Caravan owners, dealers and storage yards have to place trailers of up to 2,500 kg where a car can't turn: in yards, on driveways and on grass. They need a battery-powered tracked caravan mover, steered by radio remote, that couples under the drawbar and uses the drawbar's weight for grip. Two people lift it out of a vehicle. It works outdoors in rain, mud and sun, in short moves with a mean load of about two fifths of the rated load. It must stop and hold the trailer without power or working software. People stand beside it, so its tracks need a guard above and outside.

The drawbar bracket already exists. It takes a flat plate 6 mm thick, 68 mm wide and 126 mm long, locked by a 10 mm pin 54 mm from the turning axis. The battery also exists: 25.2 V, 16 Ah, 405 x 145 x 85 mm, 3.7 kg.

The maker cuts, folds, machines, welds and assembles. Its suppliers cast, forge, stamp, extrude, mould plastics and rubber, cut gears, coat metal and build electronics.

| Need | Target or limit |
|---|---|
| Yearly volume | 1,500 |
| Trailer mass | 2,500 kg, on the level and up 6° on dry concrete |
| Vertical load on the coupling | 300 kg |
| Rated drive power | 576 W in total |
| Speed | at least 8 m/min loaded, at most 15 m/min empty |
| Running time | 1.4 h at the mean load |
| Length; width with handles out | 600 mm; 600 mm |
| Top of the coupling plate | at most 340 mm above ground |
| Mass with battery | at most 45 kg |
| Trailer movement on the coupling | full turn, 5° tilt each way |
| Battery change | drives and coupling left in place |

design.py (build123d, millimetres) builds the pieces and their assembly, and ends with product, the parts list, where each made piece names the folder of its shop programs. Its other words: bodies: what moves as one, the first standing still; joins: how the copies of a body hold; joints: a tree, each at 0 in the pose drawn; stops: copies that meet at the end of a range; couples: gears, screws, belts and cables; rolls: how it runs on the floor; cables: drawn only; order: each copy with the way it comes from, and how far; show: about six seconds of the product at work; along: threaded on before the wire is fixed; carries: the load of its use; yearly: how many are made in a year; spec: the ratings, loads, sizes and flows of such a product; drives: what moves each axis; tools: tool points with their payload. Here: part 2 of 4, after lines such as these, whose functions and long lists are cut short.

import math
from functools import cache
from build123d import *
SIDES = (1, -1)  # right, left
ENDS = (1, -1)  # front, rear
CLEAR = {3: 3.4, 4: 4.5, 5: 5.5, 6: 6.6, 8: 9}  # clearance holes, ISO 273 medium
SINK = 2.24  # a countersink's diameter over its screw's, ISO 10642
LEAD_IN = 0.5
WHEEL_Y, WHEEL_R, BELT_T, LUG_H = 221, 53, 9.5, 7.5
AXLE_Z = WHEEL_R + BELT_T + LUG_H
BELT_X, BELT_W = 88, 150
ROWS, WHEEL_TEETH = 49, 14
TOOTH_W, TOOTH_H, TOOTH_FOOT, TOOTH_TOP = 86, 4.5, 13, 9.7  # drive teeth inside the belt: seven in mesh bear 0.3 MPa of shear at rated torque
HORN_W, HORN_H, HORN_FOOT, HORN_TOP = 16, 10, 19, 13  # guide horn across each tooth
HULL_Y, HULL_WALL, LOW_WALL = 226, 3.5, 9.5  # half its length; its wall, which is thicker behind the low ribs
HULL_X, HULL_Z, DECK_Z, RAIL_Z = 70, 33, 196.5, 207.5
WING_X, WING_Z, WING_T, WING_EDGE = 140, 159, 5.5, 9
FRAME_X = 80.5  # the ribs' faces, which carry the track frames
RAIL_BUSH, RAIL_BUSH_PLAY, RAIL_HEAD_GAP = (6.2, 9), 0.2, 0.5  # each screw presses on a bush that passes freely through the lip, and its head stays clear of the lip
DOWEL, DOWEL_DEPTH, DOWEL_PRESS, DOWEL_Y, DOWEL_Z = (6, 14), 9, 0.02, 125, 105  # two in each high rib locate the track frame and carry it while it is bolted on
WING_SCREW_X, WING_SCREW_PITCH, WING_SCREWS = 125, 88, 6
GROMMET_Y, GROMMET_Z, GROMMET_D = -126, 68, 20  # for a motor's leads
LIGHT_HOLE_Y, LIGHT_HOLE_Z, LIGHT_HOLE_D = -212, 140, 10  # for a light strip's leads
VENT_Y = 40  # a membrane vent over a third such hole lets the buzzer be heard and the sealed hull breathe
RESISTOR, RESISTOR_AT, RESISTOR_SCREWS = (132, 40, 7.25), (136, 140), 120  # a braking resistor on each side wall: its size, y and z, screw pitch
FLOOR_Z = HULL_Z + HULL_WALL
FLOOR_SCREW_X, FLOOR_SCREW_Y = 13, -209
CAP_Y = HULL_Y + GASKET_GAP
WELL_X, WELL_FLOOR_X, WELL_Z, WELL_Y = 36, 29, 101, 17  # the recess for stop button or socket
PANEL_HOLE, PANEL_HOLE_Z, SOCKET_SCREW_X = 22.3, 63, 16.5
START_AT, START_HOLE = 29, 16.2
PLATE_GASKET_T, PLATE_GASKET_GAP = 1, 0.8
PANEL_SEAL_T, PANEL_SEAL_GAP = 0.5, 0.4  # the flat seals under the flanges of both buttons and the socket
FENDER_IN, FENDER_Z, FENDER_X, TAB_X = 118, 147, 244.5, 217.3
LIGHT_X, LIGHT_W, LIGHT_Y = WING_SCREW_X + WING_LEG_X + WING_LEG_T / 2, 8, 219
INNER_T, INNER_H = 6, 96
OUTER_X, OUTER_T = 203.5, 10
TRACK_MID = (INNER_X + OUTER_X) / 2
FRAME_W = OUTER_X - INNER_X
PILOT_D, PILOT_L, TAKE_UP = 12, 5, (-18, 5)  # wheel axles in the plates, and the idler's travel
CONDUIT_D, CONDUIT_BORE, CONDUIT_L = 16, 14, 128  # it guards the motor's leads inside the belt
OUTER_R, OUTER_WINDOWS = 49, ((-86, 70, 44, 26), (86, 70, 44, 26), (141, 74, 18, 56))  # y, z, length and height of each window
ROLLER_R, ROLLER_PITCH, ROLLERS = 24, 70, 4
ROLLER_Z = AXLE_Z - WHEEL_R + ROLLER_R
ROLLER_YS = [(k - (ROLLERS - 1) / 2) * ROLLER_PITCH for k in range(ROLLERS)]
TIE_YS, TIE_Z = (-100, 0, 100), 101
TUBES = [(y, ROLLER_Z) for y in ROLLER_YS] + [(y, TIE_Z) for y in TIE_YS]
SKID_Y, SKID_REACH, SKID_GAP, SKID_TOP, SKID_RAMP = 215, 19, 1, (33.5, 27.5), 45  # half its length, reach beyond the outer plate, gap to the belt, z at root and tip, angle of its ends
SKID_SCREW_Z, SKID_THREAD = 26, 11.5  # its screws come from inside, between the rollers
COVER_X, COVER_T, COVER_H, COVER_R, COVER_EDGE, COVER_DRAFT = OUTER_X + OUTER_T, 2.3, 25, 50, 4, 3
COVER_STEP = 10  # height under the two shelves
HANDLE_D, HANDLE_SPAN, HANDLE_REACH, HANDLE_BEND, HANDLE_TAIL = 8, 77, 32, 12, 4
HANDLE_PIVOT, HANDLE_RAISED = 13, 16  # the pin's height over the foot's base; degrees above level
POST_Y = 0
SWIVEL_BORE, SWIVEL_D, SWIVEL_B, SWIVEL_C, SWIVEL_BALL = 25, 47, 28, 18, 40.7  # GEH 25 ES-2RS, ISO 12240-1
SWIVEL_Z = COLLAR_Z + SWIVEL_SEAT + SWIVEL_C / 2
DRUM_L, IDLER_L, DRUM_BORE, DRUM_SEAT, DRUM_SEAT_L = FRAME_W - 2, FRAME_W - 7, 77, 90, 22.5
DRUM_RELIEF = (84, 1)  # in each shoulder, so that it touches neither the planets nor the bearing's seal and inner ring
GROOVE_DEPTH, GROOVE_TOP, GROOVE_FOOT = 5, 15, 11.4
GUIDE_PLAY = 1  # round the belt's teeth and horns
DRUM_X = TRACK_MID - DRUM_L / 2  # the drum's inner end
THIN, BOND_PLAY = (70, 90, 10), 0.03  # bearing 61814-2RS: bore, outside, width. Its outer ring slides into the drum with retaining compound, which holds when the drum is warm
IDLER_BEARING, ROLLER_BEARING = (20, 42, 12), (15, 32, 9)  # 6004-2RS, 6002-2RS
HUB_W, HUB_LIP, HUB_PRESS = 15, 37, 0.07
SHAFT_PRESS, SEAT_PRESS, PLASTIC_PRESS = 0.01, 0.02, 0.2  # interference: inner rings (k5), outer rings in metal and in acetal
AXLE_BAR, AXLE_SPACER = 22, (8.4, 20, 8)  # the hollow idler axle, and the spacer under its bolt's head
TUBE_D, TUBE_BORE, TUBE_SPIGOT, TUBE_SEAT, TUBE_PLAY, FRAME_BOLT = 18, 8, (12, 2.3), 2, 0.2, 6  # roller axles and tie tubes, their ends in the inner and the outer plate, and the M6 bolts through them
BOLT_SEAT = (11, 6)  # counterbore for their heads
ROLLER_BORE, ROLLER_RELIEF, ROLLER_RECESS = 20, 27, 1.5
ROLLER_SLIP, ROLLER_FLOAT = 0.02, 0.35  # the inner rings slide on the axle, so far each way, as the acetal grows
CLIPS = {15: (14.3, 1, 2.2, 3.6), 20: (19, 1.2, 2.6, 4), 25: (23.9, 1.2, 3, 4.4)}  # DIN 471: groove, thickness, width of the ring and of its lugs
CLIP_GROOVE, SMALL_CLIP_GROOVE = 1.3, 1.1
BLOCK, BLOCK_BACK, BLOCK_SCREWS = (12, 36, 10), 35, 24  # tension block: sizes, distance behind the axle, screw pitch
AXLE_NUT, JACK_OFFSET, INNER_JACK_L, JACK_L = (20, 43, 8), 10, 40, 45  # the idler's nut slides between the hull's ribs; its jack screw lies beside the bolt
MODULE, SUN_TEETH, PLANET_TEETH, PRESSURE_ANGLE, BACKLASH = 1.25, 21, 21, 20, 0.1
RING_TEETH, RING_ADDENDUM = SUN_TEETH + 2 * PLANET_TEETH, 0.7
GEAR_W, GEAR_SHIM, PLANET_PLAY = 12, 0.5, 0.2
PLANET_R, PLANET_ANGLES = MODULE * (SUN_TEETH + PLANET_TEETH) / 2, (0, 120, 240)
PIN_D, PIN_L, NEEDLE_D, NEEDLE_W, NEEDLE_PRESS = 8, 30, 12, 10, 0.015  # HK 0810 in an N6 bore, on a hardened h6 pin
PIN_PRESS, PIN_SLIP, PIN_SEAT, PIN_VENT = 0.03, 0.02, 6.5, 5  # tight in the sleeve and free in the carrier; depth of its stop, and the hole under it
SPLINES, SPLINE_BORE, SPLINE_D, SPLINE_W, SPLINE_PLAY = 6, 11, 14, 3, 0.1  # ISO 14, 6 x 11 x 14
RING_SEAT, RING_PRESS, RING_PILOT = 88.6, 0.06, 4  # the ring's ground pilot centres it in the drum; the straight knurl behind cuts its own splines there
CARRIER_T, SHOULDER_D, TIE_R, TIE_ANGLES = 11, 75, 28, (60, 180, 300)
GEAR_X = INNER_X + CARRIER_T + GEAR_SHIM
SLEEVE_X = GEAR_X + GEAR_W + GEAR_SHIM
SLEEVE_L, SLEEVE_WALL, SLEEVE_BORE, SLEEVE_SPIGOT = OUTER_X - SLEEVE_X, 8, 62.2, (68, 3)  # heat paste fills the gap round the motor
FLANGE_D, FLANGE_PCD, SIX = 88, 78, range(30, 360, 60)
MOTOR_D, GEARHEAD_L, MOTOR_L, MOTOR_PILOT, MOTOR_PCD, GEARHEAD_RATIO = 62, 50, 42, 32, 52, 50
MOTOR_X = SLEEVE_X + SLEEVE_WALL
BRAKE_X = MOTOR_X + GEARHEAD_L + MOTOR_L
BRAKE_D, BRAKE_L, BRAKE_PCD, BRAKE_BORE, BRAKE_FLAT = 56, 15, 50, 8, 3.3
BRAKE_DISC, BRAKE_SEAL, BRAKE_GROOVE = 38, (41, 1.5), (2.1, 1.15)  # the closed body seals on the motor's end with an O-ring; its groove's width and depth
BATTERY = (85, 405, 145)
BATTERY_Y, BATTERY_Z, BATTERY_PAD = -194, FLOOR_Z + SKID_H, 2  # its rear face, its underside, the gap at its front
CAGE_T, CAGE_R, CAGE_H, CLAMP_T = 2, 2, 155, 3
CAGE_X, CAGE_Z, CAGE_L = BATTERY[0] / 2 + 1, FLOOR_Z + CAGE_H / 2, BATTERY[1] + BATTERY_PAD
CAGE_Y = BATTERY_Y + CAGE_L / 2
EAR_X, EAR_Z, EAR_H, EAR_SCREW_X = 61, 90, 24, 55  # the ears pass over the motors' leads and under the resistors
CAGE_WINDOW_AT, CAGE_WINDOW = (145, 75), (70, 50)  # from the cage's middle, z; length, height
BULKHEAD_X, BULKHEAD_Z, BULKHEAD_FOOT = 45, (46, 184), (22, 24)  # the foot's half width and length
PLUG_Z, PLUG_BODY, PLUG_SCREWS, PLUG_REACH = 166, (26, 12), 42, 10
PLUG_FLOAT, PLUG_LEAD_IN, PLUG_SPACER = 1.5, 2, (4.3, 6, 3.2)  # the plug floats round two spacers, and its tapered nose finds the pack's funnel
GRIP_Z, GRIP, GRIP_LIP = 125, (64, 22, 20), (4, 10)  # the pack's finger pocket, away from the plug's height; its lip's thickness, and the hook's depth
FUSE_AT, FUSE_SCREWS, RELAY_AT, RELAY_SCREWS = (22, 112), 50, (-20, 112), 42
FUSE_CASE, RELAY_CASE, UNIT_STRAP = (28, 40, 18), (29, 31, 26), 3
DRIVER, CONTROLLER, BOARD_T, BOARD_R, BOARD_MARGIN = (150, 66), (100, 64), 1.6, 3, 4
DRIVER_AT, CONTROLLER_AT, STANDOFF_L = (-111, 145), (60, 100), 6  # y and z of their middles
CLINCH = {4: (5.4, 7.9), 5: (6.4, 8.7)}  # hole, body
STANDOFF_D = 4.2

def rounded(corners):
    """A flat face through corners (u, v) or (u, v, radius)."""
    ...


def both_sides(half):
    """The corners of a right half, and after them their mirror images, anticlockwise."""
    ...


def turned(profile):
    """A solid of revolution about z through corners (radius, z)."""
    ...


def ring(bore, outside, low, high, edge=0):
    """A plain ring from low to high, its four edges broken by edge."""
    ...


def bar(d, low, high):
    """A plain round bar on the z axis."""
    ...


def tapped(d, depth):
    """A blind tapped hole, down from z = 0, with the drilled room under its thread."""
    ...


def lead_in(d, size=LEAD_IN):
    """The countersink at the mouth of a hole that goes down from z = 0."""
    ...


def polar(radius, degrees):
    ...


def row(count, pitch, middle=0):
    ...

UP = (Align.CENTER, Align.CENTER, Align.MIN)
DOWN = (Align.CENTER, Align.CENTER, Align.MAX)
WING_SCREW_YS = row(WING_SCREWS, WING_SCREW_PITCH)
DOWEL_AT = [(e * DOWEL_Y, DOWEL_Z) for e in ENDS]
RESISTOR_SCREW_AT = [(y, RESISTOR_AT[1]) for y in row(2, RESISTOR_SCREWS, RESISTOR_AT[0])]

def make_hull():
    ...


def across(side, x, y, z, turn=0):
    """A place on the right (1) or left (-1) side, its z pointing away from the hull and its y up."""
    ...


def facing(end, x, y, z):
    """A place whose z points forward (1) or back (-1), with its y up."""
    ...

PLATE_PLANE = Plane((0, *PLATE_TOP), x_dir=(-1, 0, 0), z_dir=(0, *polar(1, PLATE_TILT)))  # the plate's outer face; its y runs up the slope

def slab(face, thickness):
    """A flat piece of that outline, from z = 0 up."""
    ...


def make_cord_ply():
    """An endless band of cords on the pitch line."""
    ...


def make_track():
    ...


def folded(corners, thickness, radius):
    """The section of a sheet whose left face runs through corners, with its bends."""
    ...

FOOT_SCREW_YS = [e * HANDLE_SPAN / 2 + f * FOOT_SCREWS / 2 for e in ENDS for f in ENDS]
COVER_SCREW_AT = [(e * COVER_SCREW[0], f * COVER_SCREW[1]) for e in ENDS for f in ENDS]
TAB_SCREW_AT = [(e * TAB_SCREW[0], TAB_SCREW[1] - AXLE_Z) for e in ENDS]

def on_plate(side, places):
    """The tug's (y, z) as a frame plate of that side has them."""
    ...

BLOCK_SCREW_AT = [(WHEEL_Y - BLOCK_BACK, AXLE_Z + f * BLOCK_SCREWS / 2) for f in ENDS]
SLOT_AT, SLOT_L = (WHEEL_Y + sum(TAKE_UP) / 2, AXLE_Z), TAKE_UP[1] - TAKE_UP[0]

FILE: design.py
SKID_SCREW_AT = [(y, SKID_SCREW_Z - AXLE_Z) for y in row(ROLLERS + 1, ROLLER_PITCH)]


def inner_web(side):
    """The inner plate's outline, round about both wheels' axes, with its holes."""
    with BuildSketch() as web:
        SlotCenterToCenter(2 * WHEEL_Y, INNER_H)
        with Locations(*on_plate(side, TUBES)):
            Circle((TUBE_SPIGOT[0] + TUBE_PLAY) / 2, mode=Mode.SUBTRACT)
        with Locations(*on_plate(side, DOWEL_AT[1:])):
            Circle(DOWEL[0] / 2 + 0.1, mode=Mode.SUBTRACT)
        with Locations(*on_plate(side, DOWEL_AT[:1])):
            SlotCenterToCenter(2, DOWEL[0] + 0.2, mode=Mode.SUBTRACT)
        with Locations(*on_plate(side, [(-WHEEL_Y, AXLE_Z)])):
            Circle(PILOT_D / 2 + 0.1, mode=Mode.SUBTRACT)
        with Locations(*on_plate(side, [SLOT_AT])):
            SlotCenterToCenter(SLOT_L, PILOT_D + 0.2, mode=Mode.SUBTRACT)
        with Locations(*on_plate(side, BLOCK_SCREW_AT)):
            Circle(CLEAR[5] / 2, mode=Mode.SUBTRACT)
        with Locations(*on_plate(side, [(GROMMET_Y, GROMMET_Z)])):
            Circle(CONDUIT_D / 2 + 0.3, mode=Mode.SUBTRACT)
    return web.face()


def inner_plate(side):
    """z = 0 is the face on the hull."""
    return slab(inner_web(side), INNER_T)


@cache
def make_right_inner_plate():
    return inner_plate(1)


@cache
def make_left_inner_plate():
    with BuildPart() as plate:
        mirror(make_right_inner_plate(), about=Plane.YZ)
    return plate.part


def outer_holes(side):
    """The outer plate's drilled holes by kind."""
    return {"bolt": on_plate(side, TUBES),
            "clear": on_plate(side, BLOCK_SCREW_AT + [(u - WHEEL_Y, v + AXLE_Z) for u, v in (polar(FLANGE_PCD / 2, a) for a in SIX)]), "skid": SKID_SCREW_AT,
            "M4": COVER_SCREW_AT + [(y, 0) for y in FOOT_SCREW_YS], "M5": TAB_SCREW_AT}


def outer_blank(side, stock=0):
    """The outer plate's cut outline; stock is what its bore for the motor sleeve keeps for the mill."""
    with BuildSketch() as blank:
        SlotCenterToCenter(2 * WHEEL_Y, 2 * OUTER_R)
        with Locations(*on_plate(side, [(-WHEEL_Y, AXLE_Z)])):
            Circle(SLEEVE_SPIGOT[0] / 2 - stock, mode=Mode.SUBTRACT)
        with Locations(*on_plate(side, [SLOT_AT])):
            SlotCenterToCenter(SLOT_L, PILOT_D + 0.2, mode=Mode.SUBTRACT)
        with Locations(*on_plate(side, [(GROMMET_Y, GROMMET_Z)])):
            Circle(GROMMET_D / 2, mode=Mode.SUBTRACT)
        for y, z, length, height in OUTER_WINDOWS:
            with Locations(*on_plate(side, [(y, z)])):
                RectangleRounded(length, height, 8, mode=Mode.SUBTRACT)
    return blank.face()


@cache
def make_right_outer_plate():
    blank, holes = outer_blank(1), outer_holes(1)
    seat = bar(ROLLER_BEARING[0] + TUBE_PLAY, -TUBE_SEAT, 0) + lead_in(ROLLER_BEARING[0] + TUBE_PLAY)  # for a tube's end
    with BuildPart() as plate:
        extrude(blank, amount=OUTER_T)
        with Locations(Pos(0, 0, OUTER_T)):
            with Locations(*holes["bolt"]):
                CounterBoreHole(CLEAR[FRAME_BOLT] / 2, BOLT_SEAT[0] / 2, BOLT_SEAT[1])
            for kind, d in (("clear", CLEAR[5]), ("skid", CLEAR[5]), ("M4", 4), ("M5", 5)):
                with Locations(*holes[kind]):
                    Hole(d / 2)
        add([Pos(at) * Rot(180, 0, 0) * seat for at in holes["bolt"]], mode=Mode.SUBTRACT)
    return plate.part


@cache
def make_left_outer_plate():
    with BuildPart() as plate:
        mirror(make_right_outer_plate(), about=Plane.YZ)
    return plate.part


SKID_SOLE = SKID_GAP - WHEEL_R


def skid_section():
    """Up from the wheels' axes, and outward from the outer plate's face; the plate's edge stands on its lip."""
    root, tip = [z - AXLE_Z for z in SKID_TOP]
    return rounded([(SKID_SOLE, -OUTER_T, 1), (-OUTER_R, -OUTER_T), (-OUTER_R, 0), (root, 0), (root, 2, 1), (tip, SKID_REACH, 1), (SKID_SOLE, SKID_REACH, 2)])


@cache
def make_skid():
    section, hole, top = skid_section(), tapped(5, SKID_THREAD), SKID_TOP[0] - AXLE_Z
    ramp = (top - SKID_SOLE) * math.tan(math.radians(SKID_RAMP))
    with BuildPart() as skid:
        extrude(Plane.YZ * section, amount=SKID_Y, both=True)
        with BuildSketch():
            Polygon(*both_sides([(SKID_Y - ramp, SKID_SOLE), (SKID_Y, top)]), align=None)
        extrude(amount=2 * SKID_REACH, both=True, mode=Mode.INTERSECT)
        add([Pos(at) * Rot(180, 0, 0) * hole for at in SKID_SCREW_AT], mode=Mode.SUBTRACT)
    return skid.part


@cache
def make_tension_block():
    """Its jack screw runs along x; two screws hold it on the plate at z = 0."""
    with BuildPart() as block:
        Box(*BLOCK, align=UP)
        with Locations(*[(0, f * BLOCK_SCREWS / 2, BLOCK[2]) for f in ENDS]):
            Hole(2.5)
        with Locations((0, 0, BLOCK[2] / 2)):
            Cylinder(2.5, BLOCK[0], rotation=(0, 90, 0), mode=Mode.SUBTRACT)
    return block.part


@cache
def make_axle_nut():
    """It lies on the inner plate at z = 0; its jack screw runs along x and is turned from the tug's front."""
    with BuildPart() as nut:
        Box(*AXLE_NUT, align=UP)
        Hole(4)  # M8
        with Locations((0, JACK_OFFSET, AXLE_NUT[2] / 2)):
            Cylinder(2.5, AXLE_NUT[0], rotation=(0, 90, 0), mode=Mode.SUBTRACT)  # M5
    return nut.part


def both_ends(half):
    """The corners (radius, z) of an upper half, from inside to outside, and their mirror images below."""
    return [*half, *[(r, -z) for r, z in reversed(half)]]


def tube_profile(journal):
    """A tube between the plates, with the corners of journal at each end: a spigot in the inner plate, and an outer end that bottoms in its seat."""
    spigot, face, end = TUBE_SPIGOT[0] / 2, FRAME_W / 2, journal[-1][0]
    low, high = -face - TUBE_SPIGOT[1], face + TUBE_SEAT
    return [(TUBE_BORE / 2, low), (spigot - LEAD_IN, low), (spigot, low + LEAD_IN), (spigot, -face), (end - 0.3, -face), (end, 0.3 - face), *[(r, -z) for r, z in reversed(journal)],
            *journal, (end, high - LEAD_IN), (end - LEAD_IN, high), (TUBE_BORE / 2, high)]


ROLLER_SEAT = DRUM_L / 2 - ROLLER_RECESS - ROLLER_BEARING[2]
ROLLER_CLIP = ROLLER_SEAT + ROLLER_BEARING[2] + ROLLER_FLOAT
JOURNAL_R = (ROLLER_BEARING[0] - ROLLER_SLIP) / 2
HUB_SEAT = DRUM_L / 2 - DRUM_SEAT_L
IDLER_SEAT = HUB_SEAT + HUB_W - IDLER_BEARING[2]


@cache
def make_roller_axle():
    shoulder, groove, far = ROLLER_SEAT - ROLLER_FLOAT, CLIPS[ROLLER_BEARING[0]][0] / 2, ROLLER_CLIP + SMALL_CLIP_GROOVE
    return turned(tube_profile([(TUBE_D / 2, shoulder), (JOURNAL_R, shoulder), (JOURNAL_R, ROLLER_CLIP), (groove, ROLLER_CLIP), (groove, far), (JOURNAL_R, far)]))


@cache
def make_tie_tube():
    return turned(tube_profile([(TUBE_D / 2, FRAME_W / 2 - 1), (JOURNAL_R, FRAME_W / 2 - 1)]))


ROLLER_GROOVES = ((TOOTH_W / 2 + GUIDE_PLAY, ROLLER_R - TOOTH_H - GUIDE_PLAY), (HORN_W / 2 + GUIDE_PLAY, ROLLER_R - HORN_H - GUIDE_PLAY))  # half width, radius


@cache
def make_roller():
    """Both grooves guide the belt, by its horns and by the ends of its teeth."""
    seat, end = (ROLLER_BEARING[1] - PLASTIC_PRESS) / 2, DRUM_L / 2
    (wide, shallow), (narrow, deep) = ROLLER_GROOVES
    return turned(both_ends([(ROLLER_BORE / 2, ROLLER_SEAT - 1), (ROLLER_RELIEF / 2, ROLLER_SEAT - 1), (ROLLER_RELIEF / 2, ROLLER_SEAT), (seat, ROLLER_SEAT), (seat, end - LEAD_IN), (seat + LEAD_IN, end),
                             (ROLLER_R - 1, end), (ROLLER_R, end - 1), (ROLLER_R, wide), (shallow, wide), (shallow, narrow), (deep, narrow)]))


def drum_section(bore=DRUM_BORE):
    """The extruded profile: a groove for each of the belt's teeth, the first on the x axis."""
    root = WHEEL_R - GROOVE_DEPTH
    groove = rounded([(root, -GROOVE_FOOT / 2, 1), (WHEEL_R, -GROOVE_TOP / 2), (WHEEL_R + 1, 0), (WHEEL_R, GROOVE_TOP / 2), (root, GROOVE_FOOT / 2, 1)])
    with BuildSketch() as section:
        Circle(WHEEL_R)
        add([Rot(0, 0, k * 360 / WHEEL_TEETH) * groove for k in range(WHEEL_TEETH)], mode=Mode.SUBTRACT)
        Circle(bore / 2, mode=Mode.SUBTRACT)
    return section.face()


DRUM_GROOVE = (HORN_W / 2 + GUIDE_PLAY, WHEEL_R - HORN_H - GUIDE_PLAY)  # half width, radius


def wheel(length, inner_bore, outer_bore):
    """A length of the profile, grooved for the horns; each bore is a list of (radius, depth) from its mouth inward."""
    section, end = drum_section(), length / 2
    bores = [turned([(0, 0), (bore[0][0] + LEAD_IN, 0), *[(r, -depth) for r, depth in bore], (0, -bore[-1][1])]) for bore in (inner_bore, outer_bore)]
    with BuildPart() as drum:
        extrude(section, amount=end, both=True)
        add([Rot(turn, 0, 0) * Pos(0, 0, end) * bore for turn, bore in zip((180, 0), bores)], mode=Mode.SUBTRACT)
        add(ring(2 * DRUM_GROOVE[1], 3 * WHEEL_R, -DRUM_GROOVE[0], DRUM_GROOVE[0]), mode=Mode.SUBTRACT)
    return drum.part


@cache
def make_drum():
    """The ring gear's seat lies behind the inner bearing's, and is smaller, so that the knurl passes that one by."""
    seat, gear, relief, step = (DRUM_SEAT + BOND_PLAY) / 2, RING_SEAT / 2, DRUM_RELIEF[0] / 2, THIN[2] + 0.2
    floor = [(relief, DRUM_SEAT_L), (relief, DRUM_SEAT_L + DRUM_RELIEF[1])]
    return wheel(DRUM_L, [(seat, LEAD_IN), (seat, step), (gear, step + seat - gear), (gear, DRUM_SEAT_L), *floor], [(seat, LEAD_IN), (seat, DRUM_SEAT_L), *floor])


@cache
def make_idler_drum():
    """Shorter than the drive drum, to clear the tension blocks' screws."""
    bore = [(DRUM_SEAT / 2, LEAD_IN), (DRUM_SEAT / 2, IDLER_L / 2 - HUB_SEAT)]
    return wheel(IDLER_L, bore, bore)


@cache
def make_idler_hub():
    """Pressed into the idler drum, lip first."""
    outer, seat, floor = (DRUM_SEAT + HUB_PRESS) / 2, (IDLER_BEARING[1] - SEAT_PRESS) / 2, HUB_W - IDLER_BEARING[2]
    return turned([(HUB_LIP / 2, 0), (outer - LEAD_IN, 0), (outer, LEAD_IN), (outer, HUB_W), (seat + LEAD_IN, HUB_W), (seat, HUB_W - LEAD_IN), (seat, floor), (HUB_LIP / 2, floor)])


@cache
def make_idler_axle():
    """One bolt through it clamps it between both plates."""
    seat, clip, face, groove = (IDLER_BEARING[0] + SHAFT_PRESS) / 2, IDLER_SEAT + IDLER_BEARING[2], FRAME_W / 2, CLIPS[IDLER_BEARING[0]][0] / 2
    end = face + PILOT_L
    return turned(both_ends([(CLEAR[8] / 2, end), (PILOT_D / 2 - 0.3, end), (PILOT_D / 2, end - 0.3), (PILOT_D / 2, face), (seat - LEAD_IN, face), (seat, face - LEAD_IN),
                             (seat, clip + CLIP_GROOVE), (groove, clip + CLIP_GROOVE), (groove, clip), (seat, clip), (seat, IDLER_SEAT), (AXLE_BAR / 2, IDLER_SEAT)]))


# ---------------------------------------------------------------- drive


def gear_flank(teeth, tip, root, thin):
    """(radius, half the tooth's angle) at the root, and at the foot, middle and tip of its involute."""
    pitch, alpha = MODULE * teeth / 2, math.radians(PRESSURE_ANGLE)
    base = pitch * math.cos(alpha)

    def half(r):
        roll = math.acos(min(base / r, 1))
        return math.degrees((math.pi * MODULE / 2 - thin) / (2 * pitch) + math.tan(alpha) - alpha - math.tan(roll) + roll)

    inner, outer = pitch - root * MODULE, pitch + tip * MODULE
    foot = max(base, inner)
    return [(r, half(r)) for r in (inner, foot, (foot + outer) / 2, outer)]


def gear_outline(teeth, tip=1, root=1.25, thin=BACKLASH):
    """Involute teeth, the first on the x axis."""
    flank, step = gear_flank(teeth, tip, root, thin), 360 / teeth
    with BuildSketch() as gear:
        with BuildLine():
            for k in range(teeth):
                for way in (-1, 1):
                    points = [polar(r, k * step + way * a) for r, a in flank]
                    if flank[1][0] > flank[0][0]:
                        Line(*points[:2])
                    ThreePointArc(*points[1:])
                (low, wide), (high, narrow) = flank[0], flank[-1]
                ThreePointArc(*[polar(high, k * step + a) for a in (-narrow, 0, narrow)])
                ThreePointArc(*[polar(low, k * step + a) for a in (wide, step / 2, step - wide)])
        make_face()
    return gear.face()


def spline_outline(play=0):
    """The splined bore, or with play the shaft in it."""
    with BuildSketch() as spline:
        with PolarLocations(0, SPLINES // 2):
            Rectangle(2 * SPLINE_D, SPLINE_W - play)
        Circle((SPLINE_D - play) / 2, mode=Mode.INTERSECT)
        fillet([v for v in spline.vertices() if Vector(v).length > SPLINE_BORE / 2], 0.5)
        Circle((SPLINE_BORE - play) / 2)
    return spline.face()


def spur_gear(teeth, bore, width, broached=None):
    outline = gear_outline(teeth)
    with BuildPart() as gear:
        extrude(outline, amount=width, dir=(0, 0, 1))
        add(turned([(0, 0), (bore / 2 + 0.3, 0), (bore / 2, 0.3), (bore / 2, width - 0.3), (bore / 2 + 0.3, width), (0, width)]), mode=Mode.SUBTRACT)
        if broached:
            extrude(broached, amount=width, dir=(0, 0, 1), mode=Mode.SUBTRACT)
    return gear.part


@cache
def make_sun_gear():
    """It floats on the splines, so that the planets share the load."""
    return spur_gear(SUN_TEETH, SPLINE_BORE, GEAR_W, spline_outline())


@cache
def make_planet_gear():
    return spur_gear(PLANET_TEETH, NEEDLE_D - NEEDLE_PRESS, GEAR_W - PLANET_PLAY)


def ring_gaps():
    return gear_outline(RING_TEETH, 1.25, RING_ADDENDUM, -BACKLASH)


RING_D = RING_SEAT + RING_PRESS


@cache
def make_ring_gear():
    """Pressed against the drum's shoulder, pilot first."""
    gaps = ring_gaps()
    with BuildPart() as gear:
        add(turned([(0, 0), (RING_D / 2, 0), (RING_D / 2, GEAR_W - LEAD_IN), (RING_D / 2 - LEAD_IN, GEAR_W), (0, GEAR_W)]))
        extrude(gaps, amount=GEAR_W, dir=(0, 0, 1), mode=Mode.SUBTRACT)
    return gear.part


PIN_AT = [polar(PLANET_R, a) for a in PLANET_ANGLES]
TIE_AT = [polar(TIE_R, a) for a in TIE_ANGLES]
MOTOR_SCREW_AT = [polar(MOTOR_PCD / 2, a) for a in SIX]
FLANGE_SCREW_AT = [polar(FLANGE_PCD / 2, a) for a in SIX]
CARRIER_COUNTERBORE = (10, 5.5)


@cache
def make_carrier():
    """It holds the planets' pins and the drum's inner bearing; z = 0 lies on the inner plate."""
    seat, shoulder = (THIN[0] + SHAFT_PRESS) / 2, CARRIER_T - THIN[2]
    with BuildPart() as carrier:
        add(turned([(4, -PILOT_L), (PILOT_D / 2 - 0.3, -PILOT_L), (PILOT_D / 2, 0.3 - PILOT_L), (PILOT_D / 2, 0), (SHOULDER_D / 2, 0), (SHOULDER_D / 2, shoulder),
                    (seat, shoulder), (seat, CARRIER_T - LEAD_IN), (seat - LEAD_IN, CARRIER_T), (4, CARRIER_T)]))  # M8 through the middle
        with Locations(*[(x, y, CARRIER_T) for x, y in PIN_AT]):
            CounterSinkHole((PIN_D + PIN_SLIP) / 2, PIN_D / 2 + LEAD_IN, counter_sink_angle=90)
        with Locations(*[Pos(at) * Rot(180, 0, 0) for at in TIE_AT]):
            CounterBoreHole(CLEAR[5] / 2, CARRIER_COUNTERBORE[0] / 2, CARRIER_COUNTERBORE[1])
    return carrier.part


SLEEVE_SEAT = TRACK_MID + DRUM_L / 2 - DRUM_SEAT_L - SLEEVE_X  # where the outer bearing begins
SLEEVE_RELIEF, SLEEVE_PLAY = 69, 0.06

def sleeve_outside():
    """Radius and height, from the closed end to the spigot."""
    seat, shoulder, (spigot, reach) = (THIN[0] + SHAFT_PRESS) / 2, SLEEVE_SEAT + THIN[2], SLEEVE_SPIGOT
    spigot = (spigot - SLEEVE_PLAY) / 2
    return [(SLEEVE_RELIEF / 2 - LEAD_IN, 0), (SLEEVE_RELIEF / 2, LEAD_IN), (SLEEVE_RELIEF / 2, SLEEVE_SEAT - 2), (seat, SLEEVE_SEAT - 0.5), (seat, shoulder), (SHOULDER_D / 2, shoulder), (SHOULDER_D / 2, shoulder + 1),
            (FLANGE_D / 2, shoulder + 1), (FLANGE_D / 2, SLEEVE_L), (spigot, SLEEVE_L), (spigot, SLEEVE_L + reach - LEAD_IN), (spigot - LEAD_IN, SLEEVE_L + reach)]


@cache
def make_motor_sleeve():
    """A cup round the gear motor; z = 0 is the face towards the gears."""
    top, bore, pilot = SLEEVE_L + SLEEVE_SPIGOT[1], SLEEVE_BORE / 2, MOTOR_PILOT / 2
    with BuildPart() as sleeve:
        add(turned([(pilot, 0), *sleeve_outside(), (bore + 1, top), (bore, top - 1), (bore, SLEEVE_WALL), (pilot + LEAD_IN, SLEEVE_WALL), (pilot, SLEEVE_WALL - LEAD_IN)]))
        with Locations(Rot(180, 0, 0)):
            with Locations(*[(x, -y) for x, y in PIN_AT]):
                CounterSinkHole((PIN_D - PIN_PRESS) / 2, PIN_D / 2 + 0.3, PIN_SEAT - 0.5, counter_sink_angle=90)
                CounterBoreHole(PIN_VENT / 2, PIN_D / 2 - 0.1, PIN_SEAT, SLEEVE_WALL)
            with Locations(*[(x, -y) for x, y in TIE_AT]):
                Hole(2.5, SLEEVE_WALL)  # M5
            with Locations(*MOTOR_SCREW_AT):
                CounterSinkHole(CLEAR[4] / 2, SINK * 4 / 2, SLEEVE_WALL, counter_sink_angle=90)
        with Locations(*[(x, y, SLEEVE_L) for x, y in FLANGE_SCREW_AT]):
            Hole(2.5, SLEEVE_L - SLEEVE_SEAT - THIN[2])  # M5
    return sleeve.part


# ---------------------------------------------------------------- battery cage and boards

EAR_RELIEF = (2, 6)  # beside each ear: wide, deep


def board_holes(size):
    return [(e * (size[0] / 2 - BOARD_MARGIN), f * (size[1] / 2 - BOARD_MARGIN)) for e in ENDS for f in ENDS]


def panel_web():
    """The cage's side, about its middle. It has a driver's holes at both ends, so that one piece serves right and left."""
    boards = [(DRIVER, e * (DRIVER_AT[0] - CAGE_Y), DRIVER_AT[1]) for e in ENDS] + [(CONTROLLER, CONTROLLER_AT[0] - CAGE_Y, CONTROLLER_AT[1])]
    with BuildSketch() as web:
        RectangleRounded(CAGE_L, CAGE_H, 4)
        with Locations(*[(e * CAGE_L / 2, EAR_Z - CAGE_Z) for e in ENDS]):
            Rectangle(2 * (CAGE_T + CAGE_R), EAR_H, mode=Mode.SUBTRACT)
            with Locations(*[(0, f * (EAR_H + EAR_RELIEF[0]) / 2) for f in ENDS]):
                SlotOverall(2 * EAR_RELIEF[1], EAR_RELIEF[0], mode=Mode.SUBTRACT)
        with Locations(*[(middle + u, z - CAGE_Z + v) for size, middle, z in boards for u, v in board_holes(size)]):
            Circle(STANDOFF_D / 2, mode=Mode.SUBTRACT)
        with Locations(*[(e * CAGE_WINDOW_AT[0], CAGE_WINDOW_AT[1] - CAGE_Z) for e in ENDS]):
            RectangleRounded(*CAGE_WINDOW, 10, mode=Mode.SUBTRACT)
    return web.face()


@cache
def make_cage_panel():
    """It guides the battery and carries the boards; an ear at each end is bent outward."""
    web, root = panel_web(), CAGE_L / 2 - CAGE_T - CAGE_R - 1
    ear = folded([(CAGE_L / 2, EAR_X - CAGE_X), (CAGE_L / 2, 0), (root, 0)], CAGE_T, CAGE_R)
    with BuildPart() as panel:
        extrude(web, amount=CAGE_T)
        for turn in (0, 180):
            extrude(Pos(0, EAR_Z - CAGE_Z) * Rot(0, 0, turn) * (Plane.XZ * ear), amount=EAR_H / 2, both=True)
        with Locations((0, EAR_Z - CAGE_Z, EAR_SCREW_X - CAGE_X)):
            Cylinder(CLINCH[4][0] / 2, CAGE_L + 2, rotation=(0, 90, 0), mode=Mode.SUBTRACT)
    return panel.part


BULKHEAD_STUD_AT = [*[(s * PLUG_SCREWS / 2, PLUG_Z) for s in SIDES], *[(x, z + f * pitch / 2) for (x, z), pitch in ((FUSE_AT, FUSE_SCREWS), (RELAY_AT, RELAY_SCREWS)) for f in ENDS]]


def bulkhead_web():
    """The bulkhead's upright, in the tug's x and z."""
    outline = rounded(both_sides([(BULKHEAD_FOOT[0], FLOOR_Z + CAGE_T + CAGE_R), (BULKHEAD_FOOT[0], BULKHEAD_Z[0], 2), (BULKHEAD_X, BULKHEAD_Z[0], 4), (BULKHEAD_X, EAR_Z - EAR_H / 2, 2),
                                  (EAR_X, EAR_Z - EAR_H / 2, 3), (EAR_X, EAR_Z + EAR_H / 2, 3), (BULKHEAD_X, EAR_Z + EAR_H / 2, 2), (BULKHEAD_X, BULKHEAD_Z[1], 4)]))
    with BuildSketch() as web:
        add(outline)
        with Locations(*[(s * EAR_SCREW_X, EAR_Z) for s in SIDES]):
            Circle(CLEAR[4] / 2, mode=Mode.SUBTRACT)
        with Locations(*BULKHEAD_STUD_AT):
            Circle(2, mode=Mode.SUBTRACT)  # for flush M4 clinch studs
        with Locations((0, PLUG_Z)):
            RectangleRounded(*[size + 2 * PLUG_FLOAT + 0.4 for size in PLUG_BODY], 1, mode=Mode.SUBTRACT)
    return web.face()


@cache
def make_bulkhead():
    """The battery's back stop, with its plug; y = 0 is the face towards the battery."""
    web = bulkhead_web()
    foot = folded([(0, FLOOR_Z + CAGE_T + CAGE_R + 1), (0, FLOOR_Z), (-BULKHEAD_FOOT[1], FLOOR_Z)], CAGE_T, CAGE_R)
    with BuildPart() as bulkhead:
        extrude(Plane.XZ * web, amount=CAGE_T, dir=(0, -1, 0))
        extrude(Plane.YZ * foot, amount=BULKHEAD_FOOT[0], both=True)
        with Locations(*[(s * FLOOR_SCREW_X, FLOOR_SCREW_Y - BATTERY_Y, FLOOR_Z + CAGE_T) for s in SIDES]):
            Hole(CLINCH[5][0] / 2, CAGE_T)
    return bulkhead.part


def clamp_outline():
    with BuildSketch() as clamp:
        RectangleRounded(2 * EAR_X, EAR_H, 3)
        with Locations(*[(s * EAR_SCREW_X, 0) for s in SIDES]):
            Circle(CLEAR[4] / 2, mode=Mode.SUBTRACT)
    return clamp.face()


@cache
def make_battery_clamp():
    return slab(clamp_outline(), CLAMP_T)


def bare_board(size):
    with BuildPart() as board:
        with BuildSketch():
            RectangleRounded(*size, BOARD_R)
            with Locations(*board_holes(size)):
                Circle(1.6, mode=Mode.SUBTRACT)
        extrude(amount=BOARD_T)
    return board.part


@cache
def make_driver_board():
    return bare_board(DRIVER)


@cache
def make_controller_board():
    return bare_board(CONTROLLER)


# ---------------------------------------------------------------- standard parts

BUTTON_HEAD = {3: (5.7, 1.65, 2), 4: (7.6, 2.2, 2.5), 5: (9.5, 2.75, 3), 6: (10.5, 3.3, 4), 8: (14, 4.4, 5)}  # ISO 7380: across, high, key
CAP_HEAD = {3: (5.5, 3, 2.5), 4: (7, 4, 3), 5: (8.5, 5, 4), 6: (10, 6, 5), 8: (13, 8, 6)}  # ISO 4762
NUT = {3: (5.5, 2.4), 4: (7, 3.2), 5: (8, 4.7)}  # ISO 4032: across flats, high
SEAL = {3: (3.1, 6.5, 1), 5: (5.1, 10, 1)}  # bonded sealing washers
LOCK_NUT = {3: 4, 4: 5}  # ISO 10511: high
WASHER = {5: (5.3, 10, 1), 8: (8.4, 16, 1.6)}  # ISO 7089
LARGE_WASHER = (4.3, 12, 1)  # ISO 7093 M4
COVER_PILLAR = (4, 7, COVER_STEP, 6, 8)  # thread, across flats, high, length of its stud and of its tapped hole


def hexagon(flats, low, high):
    with BuildPart() as prism:
        with BuildSketch(Plane.XY.offset(low)):
            RegularPolygon(flats / 2, 6, major_radius=False)
        extrude(amount=high - low)
    return prism.part


def screw(head, d, length, key, top, socket):
    """A shank under a turned head, with its hexagon socket."""
    with BuildPart() as part:
        add(turned([(0, -length), (0.4 * d, -length), (d / 2, 0.1 * d - length), *head, (0, top)]))
        add(hexagon(key, top - socket, top + 1), mode=Mode.SUBTRACT)
    return part.part


@cache
def make_button_screw(d, length):
    across_head, high, key = BUTTON_HEAD[d]
    with BuildPart() as part:
        with BuildSketch(Plane.XZ):
            with BuildLine():
                Polyline((0.22 * across_head, high), (0, high), (0, -length), (0.4 * d, -length), (d / 2, 0.1 * d - length), (d / 2, 0), (across_head / 2, 0), (across_head / 2, 0.15 * high))
                ThreePointArc((across_head / 2, 0.15 * high), (0.38 * across_head, 0.68 * high), (0.22 * across_head, high))
            make_face()
        revolve(axis=Axis.Z)
        add(hexagon(key, 0.35 * high, high + 1), mode=Mode.SUBTRACT)
    return part.part


@cache
def make_cap_screw(d, length):
    across_head, high, key = CAP_HEAD[d]
    return screw([(d / 2, 0), (across_head / 2, 0), (across_head / 2, 0.9 * high), (across_head / 2 - 0.1 * high, high)], d, length, key, high, 0.55 * high)


@cache
def make_sunk_screw(d, length):
    return screw([(d / 2, (1 - SINK) * d / 2), (SINK * d / 2, 0)], d, length, BUTTON_HEAD[d][2], 0, 0.4 * d)


@cache
def make_wafer_screw(d, length):
    return screw([(d / 2, 0), (1.1 * d, 0), (1.1 * d, 0.6), (1.1 * d - 0.4, 1)], d, length, d / 2, 1, 0.6 * d)


@cache
def make_set_screw(d, length):
    return screw([(d / 2, 0)], d, length, d / 2, 0, 0.6 * d)


@cache
def make_nut(d):
    return hex_nut(NUT[d][0], d, 0, NUT[d][1])


@cache
def make_lock_nut(d):
    flats, high = NUT[d]
    with BuildPart() as nut:
        add(make_nut(d))
        add(turned([(d / 2, high), (0.47 * flats, high), (0.4 * flats, LOCK_NUT[d]), (d / 2, LOCK_NUT[d])]))
    return nut.part


def hex_nut(flats, bore, low, high):
    with BuildPart() as nut:
        add(hexagon(flats, low, high))
        add(bar(bore, low, high), mode=Mode.SUBTRACT)
    return nut.part


@cache
def make_ring(bore, outside, high):
    """A washer, shim, spacer or bush."""
    return ring(bore, outside, 0, high)


@cache
def make_clinch_nut(d):
    hole, body = CLINCH[d]
    return turned([(d / 2, -0.9), (hole / 2, -0.9), (hole / 2, 0), (body / 2, 0), (body / 2, 2), (d / 2, 2)])


@cache
def make_stud(d, length):
    """A clinch stud; its head lies flush in the sheet at z = 0."""
    return turned([(0, 0), (d / 2, 0), (d / 2, length - 0.12 * d), (0.39 * d, length), (0, length)])


@cache
def make_pillar(d, flats, high, stud, depth):
    with BuildPart() as pillar:
        add(hexagon(flats, 0, high))
        add(bar(d, -stud, 0))
        add(bar(d, high - depth, high), mode=Mode.SUBTRACT)
    return pillar.part


@cache
def make_o_ring(bore, cord):
    with BuildPart() as o_ring:
        Torus((bore + cord) / 2, cord / 2)
    return o_ring.part


@cache
def make_pin(d, length):
    return turned([(0, 0), (0.4 * d, 0), (d / 2, 0.1 * d), (d / 2, length - 0.1 * d), (0.4 * d, length), (0, length)])


@cache
def make_circlip(d):
    groove, thick, width, lug = CLIPS[d]
    inner = groove / 2
    with BuildPart() as clip:
        with BuildSketch():
            with Locations((0, 0.2 * width)):
                Circle(inner + 0.8 * width)
            Rectangle(3 * lug, inner + lug, align=(Align.CENTER, Align.MAX))
            Circle(inner + lug, mode=Mode.INTERSECT)
            Circle(inner, mode=Mode.SUBTRACT)
            Rectangle(0.9 * lug, groove, align=(Align.CENTER, Align.MAX), mode=Mode.SUBTRACT)
            with Locations(*[(s * lug, 0.7 - inner - lug / 2) for s in SIDES]):
                Circle(1, mode=Mode.SUBTRACT)  # for the pliers
        extrude(amount=thick)
    return clip.part


@cache
def make_inner_ring(bore, outside, width):
    return ring(bore, bore + 0.32 * (outside - bore), 0, width)


@cache
def make_outer_ring(bore, outside, width):
    """With the balls and seals."""
    with BuildPart() as outer:
        add(ring(bore + 0.32 * (outside - bore) + 0.6, outside, 0, width, 0.3))
        for low in (-1, width - 0.3):
            add(ring(bore, outside - 0.32 * (outside - bore), low, low + 1.3), mode=Mode.SUBTRACT)
    return outer.part


@cache
def make_swivel_ball():
    with BuildPart() as ball:
        Sphere(SWIVEL_BALL / 2)
        add(ring(SWIVEL_BORE, SWIVEL_D, -SWIVEL_B / 2, SWIVEL_B / 2), mode=Mode.INTERSECT)
    return ball.part


@cache
def make_swivel_race():
    with BuildPart() as race:
        add(ring(SWIVEL_BORE, SWIVEL_D, -SWIVEL_C / 2, SWIVEL_C / 2, 0.6))
        Sphere(SWIVEL_BALL / 2 + 0.04, mode=Mode.SUBTRACT)
    return race.part


MOTOR_LEAD_AT = [polar(4.8, 270 - 72 * k) for k in range(5)]
MOTOR_LEAD_D = 3
LIGHT_LEADS = ((1.4, "red", 1.2), (2, "white", -1))  # diameter, colour, height in the grommet


def grommet(hole, wall, squeeze, barb, ways):
    """A push-in grommet with its flange on z = 0; its neck is squeezed in the hole, and each of its ways (diameter, place) grips what passes."""
    neck, lip, flange = [hole / 2 + r for r in (squeeze, barb, 2.5)]
    with BuildPart() as part:
        add(turned([(0, -wall - 2), (neck, -wall - 2), (lip, -wall - 0.6), (lip, -wall), (neck, -wall), (neck, 0), (flange, 0), (flange, 2), (0, 2)]))
        for d, at in ways:
            with Locations(at):
                Hole(d / 2)
    return part.part


@cache
def make_hull_grommet():
    return grommet(GROMMET_D, HULL_WALL, 0.7, 1.5, [(MOTOR_LEAD_D, at) for at in MOTOR_LEAD_AT])


@cache
def make_light_grommet():
    return grommet(LIGHT_HOLE_D, HULL_WALL, 0.55, 1, [(d, (0, dz)) for d, _, dz in LIGHT_LEADS])


@cache
def make_vent():
    """A porous membrane on a self-adhesive polyester ring."""
    return turned([(LIGHT_HOLE_D / 2, 0), (9.5, 0), (9.5, 0.6), (0, 0.6), (0, 0.3), (LIGHT_HOLE_D / 2, 0.3)])


@cache
def make_plate_grommet():
    return grommet(GROMMET_D, OUTER_T, 0.2, 1.5, [(CONDUIT_D - 0.4, (0, 0))])


# ---------------------------------------------------------------- bought units

BRAKE_SCREW_AT = [polar(BRAKE_PCD / 2, a) for a in (90, 210, 330)]
SHAFT_SHOULDER, SHAFT_END = GEAR_X + GEAR_W - MOTOR_X, GEAR_X + 0.5 - MOTOR_X  # from the gearhead's face


@cache
def make_gearhead():
    """z = 0 is its mounting face; the motor lies behind it, along +z."""
    with BuildPart() as case:
        add(ring(15.1, MOTOR_D, 0, GEARHEAD_L, 0.5))
        add(ring(15.1, MOTOR_PILOT - 0.04, -3, 0.5))
        with Locations(*MOTOR_SCREW_AT):
            Cylinder(2, 10, align=UP, mode=Mode.SUBTRACT)
    return case.part


@cache
def make_gearhead_shaft():
    spline = spline_outline(SPLINE_PLAY)
    with BuildPart() as shaft:
        add(bar(15, SHAFT_SHOULDER, GEARHEAD_L / 2))
        extrude(Plane.XY.offset(SHAFT_END) * spline, amount=SHAFT_SHOULDER - SHAFT_END, dir=(0, 0, 1))
    return shaft.part


@cache
def make_motor_stator():
    """z = 0 lies on the gearhead; the brake rubs on its steel end shield."""
    with BuildPart() as stator:
        add(turned([(17.5, 0), (MOTOR_D / 2, 0), (MOTOR_D / 2, MOTOR_L - 1), (MOTOR_D / 2 - 1, MOTOR_L), (BRAKE_BORE / 2 + 0.05, MOTOR_L), (BRAKE_BORE / 2 + 0.05, MOTOR_L - 8), (17.5, MOTOR_L - 8)]))
        with Locations(*[(x, y, MOTOR_L) for x, y in BRAKE_SCREW_AT]):
            Hole(1.5, 7)
    return stator.part


def brake_seat(d, low):
    """The motor's rear shaft, with its flat."""
    with BuildPart() as seat:
        add(bar(d, low, low + 8))
        split(bisect_by=Plane.YZ.offset(BRAKE_FLAT), keep=Keep.BOTTOM)
    return seat.part


@cache
def make_motor_rotor():
    pinion = 0.5 - GEARHEAD_L / 2
    with BuildPart() as rotor:
        add(turned([(0, pinion), (7.5, pinion), (7.5, 2), (17, 2), (17, MOTOR_L - 10), (BRAKE_BORE / 2, MOTOR_L - 10), (BRAKE_BORE / 2, MOTOR_L), (0, MOTOR_L)]))
        add(brake_seat(BRAKE_BORE, MOTOR_L))
    return rotor.part


@cache
def make_brake_body():
    """Coil, springs and armature in a closed cup; z = 0 lies on the motor."""
    room, seal, (wide, deep) = BRAKE_DISC / 2 + 0.3, sum(BRAKE_SEAL) / 2, BRAKE_GROOVE
    with BuildPart() as body:
        add(turned([(room, 0), (seal - wide / 2, 0), (seal - wide / 2, deep), (seal + wide / 2, deep), (seal + wide / 2, 0), (BRAKE_D / 2, 0), (BRAKE_D / 2, BRAKE_L - 0.4), (BRAKE_D / 2 - 0.4, BRAKE_L),
                    (0, BRAKE_L), (0, BRAKE_L - 2), (7, BRAKE_L - 2), (7, 4.1), (room, 4.1)]))
        with Locations(*BRAKE_SCREW_AT):
            Hole(1.6)
    return body.part


@cache
def make_brake_disc():
    with BuildPart() as disc:
        add(turned([(0, 0.05), (BRAKE_DISC / 2, 0.05), (BRAKE_DISC / 2, 4.05), (6.5, 4.05), (6.5, 8), (0, 8)]))
        add(brake_seat(BRAKE_BORE - SEAT_PRESS, 0), mode=Mode.SUBTRACT)
    return disc.part


def box(size, radius, align=UP):
    """A case with its upright edges rounded."""
    with BuildPart() as case:
        Box(*size, align=align)
        fillet(case.edges().filter_by(Axis.Z), radius)
    return case.part


@cache
def make_battery():
    """z runs from its rear face forward and y up. A socket in the rear face takes the plug; the wrong way round, the pack butts on the plug and the clamp won't go on."""
    middle, socket, (wide, high, deep), (lip, hook) = BATTERY_Z + BATTERY[2] / 2, [size + 0.4 for size in PLUG_BODY], GRIP, GRIP_LIP
    with BuildPart() as pack:
        add(box((BATTERY[0], BATTERY[2], BATTERY[1]), 4))
        with Locations((0, PLUG_Z - middle, 0)):
            Box(*socket, PLUG_REACH + 0.5, align=UP, mode=Mode.SUBTRACT)
        with BuildSketch():
            with Locations((0, PLUG_Z - middle)):
                Rectangle(*[size + PLUG_LEAD_IN for size in socket])
        extrude(amount=PLUG_LEAD_IN, taper=30, mode=Mode.SUBTRACT)
        with Locations((0, GRIP_Z - middle, BATTERY[1])):
            Box(wide, high, deep, align=DOWN, mode=Mode.SUBTRACT)
            with Locations((0, hook, -lip)):  # the fingers hook up behind the lip
                Box(wide, high, deep - lip, align=DOWN, mode=Mode.SUBTRACT)
    return pack.part


def flanged_case(case, pitch, hole=CLEAR[4]):
    """A case on a strap with two screw holes, pitch apart along y."""
    with BuildPart() as unit:
        with BuildSketch():
            SlotCenterToCenter(pitch, hole + 6.5, rotation=90)
        extrude(amount=UNIT_STRAP)
        add(case)
        with Locations(*[(0, f * pitch / 2, UNIT_STRAP) for f in ENDS]):
            Hole(hole / 2)
    return unit.part


@cache
def make_battery_plug():
    with BuildPart() as case:
        with Locations((0, 0, -CAGE_T - PLUG_REACH)):
            Box(*PLUG_BODY[::-1], CAGE_T + PLUG_REACH + 9, align=UP)
        chamfer(case.faces().sort_by(Axis.Z)[0].edges(), PLUG_LEAD_IN)
    return flanged_case(case.part, PLUG_SCREWS, PLUG_SPACER[1] + 2 * PLUG_FLOAT)


@cache
def make_braking_resistor():
    with BuildPart() as resistor:
        add(box(RESISTOR, 2))
        with Locations(*[(u, 0) for u in row(2, RESISTOR_SCREWS)]):
            Hole(2.5)  # M5
    return resistor.part


@cache
def make_fuse_holder():
    return flanged_case(box(FUSE_CASE, 3), FUSE_SCREWS)


@cache
def make_contactor():
    return flanged_case(box(RELAY_CASE, 2), RELAY_SCREWS)


@cache
def make_flat(length, width, thickness):
    """A pad, film or module in a plain flat case."""
    return box((length, width, thickness), 1)


@cache
def make_light_strip():
    with BuildPart() as strip:
        Box(LIGHT_W, 2 * LIGHT_Y, WING_Z - WING_T - FENDER_Z, align=(Align.MIN, Align.CENTER, Align.MIN))
        fillet(strip.edges().filter_by(Axis.Y).group_by(Axis.X)[-1], 2)
    return strip.part


START_DEPTH, START_TRAVEL, STOP_DEPTH, STOP_TRAVEL = 22, 2, 26, 3


@cache
def make_start_button_body():
    floor = -START_TRAVEL
    return turned([(0, -START_DEPTH), (7, -START_DEPTH), (7, -12), (8, -12), (8, 0), (9.3, 0), (9.3, 1), (8.3, 2), (7.2, 2), (7.2, 1.5), (6.1, 1.5), (6.1, floor), (0, floor)])


@cache
def make_start_button():
    return turned([(0, 0), (6, 0), (6, 2), (5.7, 2.3), (0, 2.3)])


@cache
def make_stop_button_body():
    floor = 1 - STOP_TRAVEL
    return turned([(0, -STOP_DEPTH), (9.5, -STOP_DEPTH), (9.5, -12), (11, -12), (11, 0), (12.5, 0), (12.5, 2), (11.5, 3), (9.5, 3), (9.5, 7), (7.1, 7), (7.1, floor), (0, floor)])


@cache
def make_stop_button():
    with BuildPart() as head:
        add(turned([(0, 1), (7, 1), (7, 11), (14, 11), (14, 19), (12.5, 20.5), (0, 21)]))
        fillet(head.edges().filter_by(GeomType.CIRCLE).group_by(Axis.Z)[-2], 1.5)
    return head.part


@cache
def make_panel_nut(d):
    return hex_nut(d + 3, d, -3, 0)


@cache
def make_ring_nut(d):
    """A round panel nut, turned by the four slots in its face."""
    with BuildPart() as nut:
        add(ring(d, d + 4, -5, 0))
        with Locations((0, 0, -5)):
            with PolarLocations(d / 2, 4):
                Box(6, 3, 3, mode=Mode.SUBTRACT)
    return nut.part


SOCKET_D, SOCKET_FLANGE_T = 22, 2


def socket_flange(hole):
    with BuildSketch() as flange:
        SlotCenterToCenter(2 * SOCKET_SCREW_X, 7.5)
        Circle(SOCKET_D / 2 + 2)
        Circle(SOCKET_D / 2, mode=Mode.SUBTRACT)
        with GridLocations(2 * SOCKET_SCREW_X, 0, 2, 1):
            Circle(hole / 2, mode=Mode.SUBTRACT)
    return flange.face()


@cache
def make_charge_socket():
    flange = socket_flange(CLEAR[3])
    with BuildPart() as socket:
        extrude(flange, amount=SOCKET_FLANGE_T, dir=(0, 0, 1))
        add(bar(SOCKET_D, -20, 12))
        add(bar(16, 4, 12), mode=Mode.SUBTRACT)
    return socket.part


@cache
def make_socket_seal():
    return slab(socket_flange(3), PANEL_SEAL_T)  # snug on the screws


@cache
def make_socket_cap():
    with BuildPart() as cap:
        add(turned([(11, 4.5), (14.5, 4.5), (14.5, 15), (13.5, 16), (2, 16), (2, 17), (3.5, 17), (3.5, 18.5), (0, 18.5), (0, 12), (11, 12)]))
        with PolarLocations(17, 10):  # flutes for the fingers
            Cylinder(3.3, 16, align=UP, mode=Mode.SUBTRACT)
    return cap.part


# ---------------------------------------------------------------- where the copies stand: the right side's first, the front cap's first


def each_side(places):
    return [place for side in SIDES for place in places(side)]


def wheel_turn(side, end):
    """The angle at which a drum's grooves take the belt's teeth."""
    return 0 if side * end > 0 else 180 / WHEEL_TEETH


def drive_at(side, x, turn=0):
    return across(side, x, -WHEEL_Y, AXLE_Z, turn)


def sun_at(side, x):
    return drive_at(side, x, -wheel_turn(side, -1) * RING_TEETH / SUN_TEETH)


def idler_at(side, x):
    return across(side, x, WHEEL_Y, AXLE_Z, wheel_turn(side, 1))


def round_drive(x, spots, flip=False):
    return each_side(lambda s: [drive_at(s, x) * Pos(at) * Rot(180 * flip, 0, 0) for at in spots])


def pair(place, reach):
    """Two places on an axis, reach from its middle, each facing outward; the one towards the hull first."""
    return [place * Rot(turn, 0, 0) * Pos(0, 0, reach) for turn in (180, 0)]


def on_outer(x, spots):
    return each_side(lambda s: [across(s, x, 0, AXLE_Z) * Pos(at) for at in spots])


def tension_at(side):
    """The two tension blocks, with x pointing at the idler."""
    return [Plane((side * x, WHEEL_Y - BLOCK_BACK, AXLE_Z), x_dir=(0, 1, 0), z_dir=(side * way, 0, 0)).location for x, way in ((FRAME_X, -1), (COVER_X, 1))]


def driver_at(side, x):
    """Both drivers have their x forward, so the left one stands on its head."""
    return across(side, x, *DRIVER_AT, 180 * (side < 0))


def board_screws(x):
    """The right driver's, the left one's and the controller's."""
    boards = [(driver_at(s, x), DRIVER) for s in SIDES] + [(across(1, x, *CONTROLLER_AT), CONTROLLER)]
    return [place * Pos(at) for place, size in boards for at in board_holes(size)]


CAPS = [Rot(0, 0, turn) * Pos(0, CAP_Y, 0) for turn in (0, 180)]
FRONT_PLATE, REAR_PLATE = [cap * PLATE_PLANE.location for cap in CAPS]
FRONT_WELL, REAR_WELL = [cap * facing(1, 0, WELL_Y, PANEL_HOLE_Z) for cap in CAPS]
SWITCH_PLATE = FRONT_PLATE * Pos(0, 0, PLATE_GASKET_GAP)
START_SEAT, SWIVEL = SWITCH_PLATE * Pos(0, -START_AT), Pos(0, POST_Y, SWIVEL_Z)
START, CHARGE, STOP = [seat * Pos(0, 0, PANEL_SEAL_GAP) for seat in (START_SEAT, FRONT_WELL, REAR_WELL)]
SOCKET_SCREWS = [well * Pos(s * SOCKET_SCREW_X, 0) for well in (FRONT_WELL, REAR_WELL) for s in SIDES]
BULKHEAD_BACK = BATTERY_Y - CAGE_T
BOARD_X = CAGE_X + STANDOFF_L
BULKHEAD_NUT_Y = [BULKHEAD_BACK - (PLUG_SPACER[2] + LARGE_WASHER[2] if z == PLUG_Z else UNIT_STRAP) for _, z in BULKHEAD_STUD_AT]
RAIL_HEAD_Z = RAIL_Z + RAIL_HEAD_GAP
RESISTOR_SCREWS_AT = [across(s, HULL_X, y, z) for s in SIDES for y, z in RESISTOR_SCREW_AT]
ROLLER_AT = each_side(lambda s: [across(s, TRACK_MID, y, ROLLER_Z) for y in ROLLER_YS])
FOOT_AT = on_outer(COVER_X + COVER_T, [(e * HANDLE_SPAN / 2, 0) for e in ENDS])
HANDLE_X = COVER_X + COVER_T + HANDLE_PIVOT
DISPLAY, AERIAL, AERIAL_Z = (70, 40, 4.5), (40, 10, 1), 88
JACK_AT = [tension_at(s)[1] * Pos(0, 0, BLOCK[2] / 2) * Rot(0, -90, 0) for s in SIDES]
AXLE_NUT_AT = [tension_at(s)[0] * Pos(BLOCK_BACK, 0, 0) for s in SIDES]
CARRIER_BOLT_AT = [drive_at(s, FRAME_X) * Rot(180, 0, 0) for s in SIDES]
DRUM_BEARING_AT = each_side(lambda s: [drive_at(s, DRUM_X), drive_at(s, SLEEVE_X + SLEEVE_SEAT)])
IDLER_BEARING_AT = each_side(lambda s: pair(idler_at(s, TRACK_MID), IDLER_SEAT))
ROLLER_BEARING_AT = [place for roller in ROLLER_AT for place in pair(roller, ROLLER_SEAT)]
WING_SCREW_AT = each_side(lambda s: [Pos(s * WING_SCREW_X, y, 0) for y in WING_SCREW_YS])
EAR_AT = [facing(e, s * EAR_SCREW_X, CAGE_Y + e * CAGE_L / 2, EAR_Z) for s in SIDES for e in ENDS]

if __name__ == "__main__":
    assembly = Compound(children=[
        Location() * make_hull(),  # Hull-1
        *[across(s, HULL_X, GROMMET_Y, GROMMET_Z) * make_hull_grommet() for s in SIDES],  # Hull grommet
        *[across(s, HULL_X, LIGHT_HOLE_Y, LIGHT_HOLE_Z) * make_light_grommet() for s in SIDES],  # Light grommet
        across(1, HULL_X, VENT_Y, LIGHT_HOLE_Z) * make_vent(),  # Vent-1
        *[across(s, FRAME_X - DOWEL_DEPTH, y, z) * make_pin(*DOWEL) for s in SIDES for y, z in DOWEL_AT],  # Frame dowel
        *[across(s, HULL_X - HULL_WALL - RESISTOR[2], *RESISTOR_AT) * make_braking_resistor() for s in SIDES],  # Braking resistor
        *[at * make_ring(*SEAL[5]) for at in RESISTOR_SCREWS_AT],  # Resistor seal
        *[at * Pos(0, 0, SEAL[5][2]) * make_button_screw(5, 10) for at in RESISTOR_SCREWS_AT],  # Resistor screw
        *[across(s, BELT_X, 0, AXLE_Z) * make_track() for s in SIDES],  # Track
        *[across(s, BELT_X, 0, AXLE_Z) * make_cord_ply() for s in SIDES],  # Cord ply
        across(1, FRAME_X, 0, AXLE_Z) * make_right_inner_plate(),  # Right inner plate-1
        across(-1, FRAME_X, 0, AXLE_Z) * make_left_inner_plate(),  # Left inner plate-1
        across(1, OUTER_X, 0, AXLE_Z) * make_right_outer_plate(),  # Right outer plate-1
        across(-1, OUTER_X, 0, AXLE_Z) * make_left_outer_plate(),  # Left outer plate-1
        *[across(s, COVER_X, GROMMET_Y, GROMMET_Z) * make_plate_grommet() for s in SIDES],  # Plate grommet
        *[across(s, FRAME_X - 1, GROMMET_Y, GROMMET_Z) * make_ring(CONDUIT_BORE, CONDUIT_D, CONDUIT_L) for s in SIDES],  # Conduit
        *[across(s, TRACK_MID, y, TIE_Z) * make_tie_tube() for s in SIDES for y in TIE_YS],  # Tie tube
        *[across(s, COVER_X - BOLT_SEAT[1], y, z) * make_cap_screw(FRAME_BOLT, 140) for s in SIDES for y, z in TUBES],  # Frame bolt
        *[across(s, COVER_X, 0, AXLE_Z) * make_skid() for s in SIDES],  # Skid
        *[at * Rot(180, 0, 0) * make_button_screw(5, 20) for at in on_outer(OUTER_X, SKID_SCREW_AT)],  # Skid screw
        *[drive_at(s, TRACK_MID, wheel_turn(s, -1)) * make_drum() for s in SIDES],  # Drum
        *[idler_at(s, TRACK_MID) * make_idler_drum() for s in SIDES],  # Idler drum
        *[at * make_inner_ring(*THIN) for at in DRUM_BEARING_AT],  # Drum bearing inner

        *[at * make_outer_ring(*THIN) for at in DRUM_BEARING_AT],  # Drum bearing outer
        *[drive_at(s, SLEEVE_X) * make_motor_sleeve() for s in SIDES],  # Motor sleeve
        *[at * make_button_screw(5, 20) for at in round_drive(COVER_X, FLANGE_SCREW_AT)],  # Sleeve screw
        *[drive_at(s, MOTOR_X) * make_gearhead() for s in SIDES],  # Gearhead
        *[sun_at(s, MOTOR_X) * make_gearhead_shaft() for s in SIDES],  # Gearhead shaft
        *[drive_at(s, MOTOR_X + GEARHEAD_L) * make_motor_stator() for s in SIDES],  # Motor stator
        *[drive_at(s, MOTOR_X + GEARHEAD_L) * make_motor_rotor() for s in SIDES],  # Motor rotor
        *[at * make_sunk_screw(4, 16) for at in round_drive(SLEEVE_X, MOTOR_SCREW_AT, True)],  # Motor screw
        *[drive_at(s, BRAKE_X) * make_brake_body() for s in SIDES],  # Brake body
        *[drive_at(s, BRAKE_X) * make_brake_disc() for s in SIDES],  # Brake disc
        *[drive_at(s, BRAKE_X + BRAKE_GROOVE[1] / 2) * make_o_ring(*BRAKE_SEAL) for s in SIDES],  # Brake seal
        *[at * make_cap_screw(3, 20) for at in round_drive(BRAKE_X + BRAKE_L, BRAKE_SCREW_AT)],  # Brake screw
        *[sun_at(s, GEAR_X) * make_sun_gear() for s in SIDES],  # Sun gear
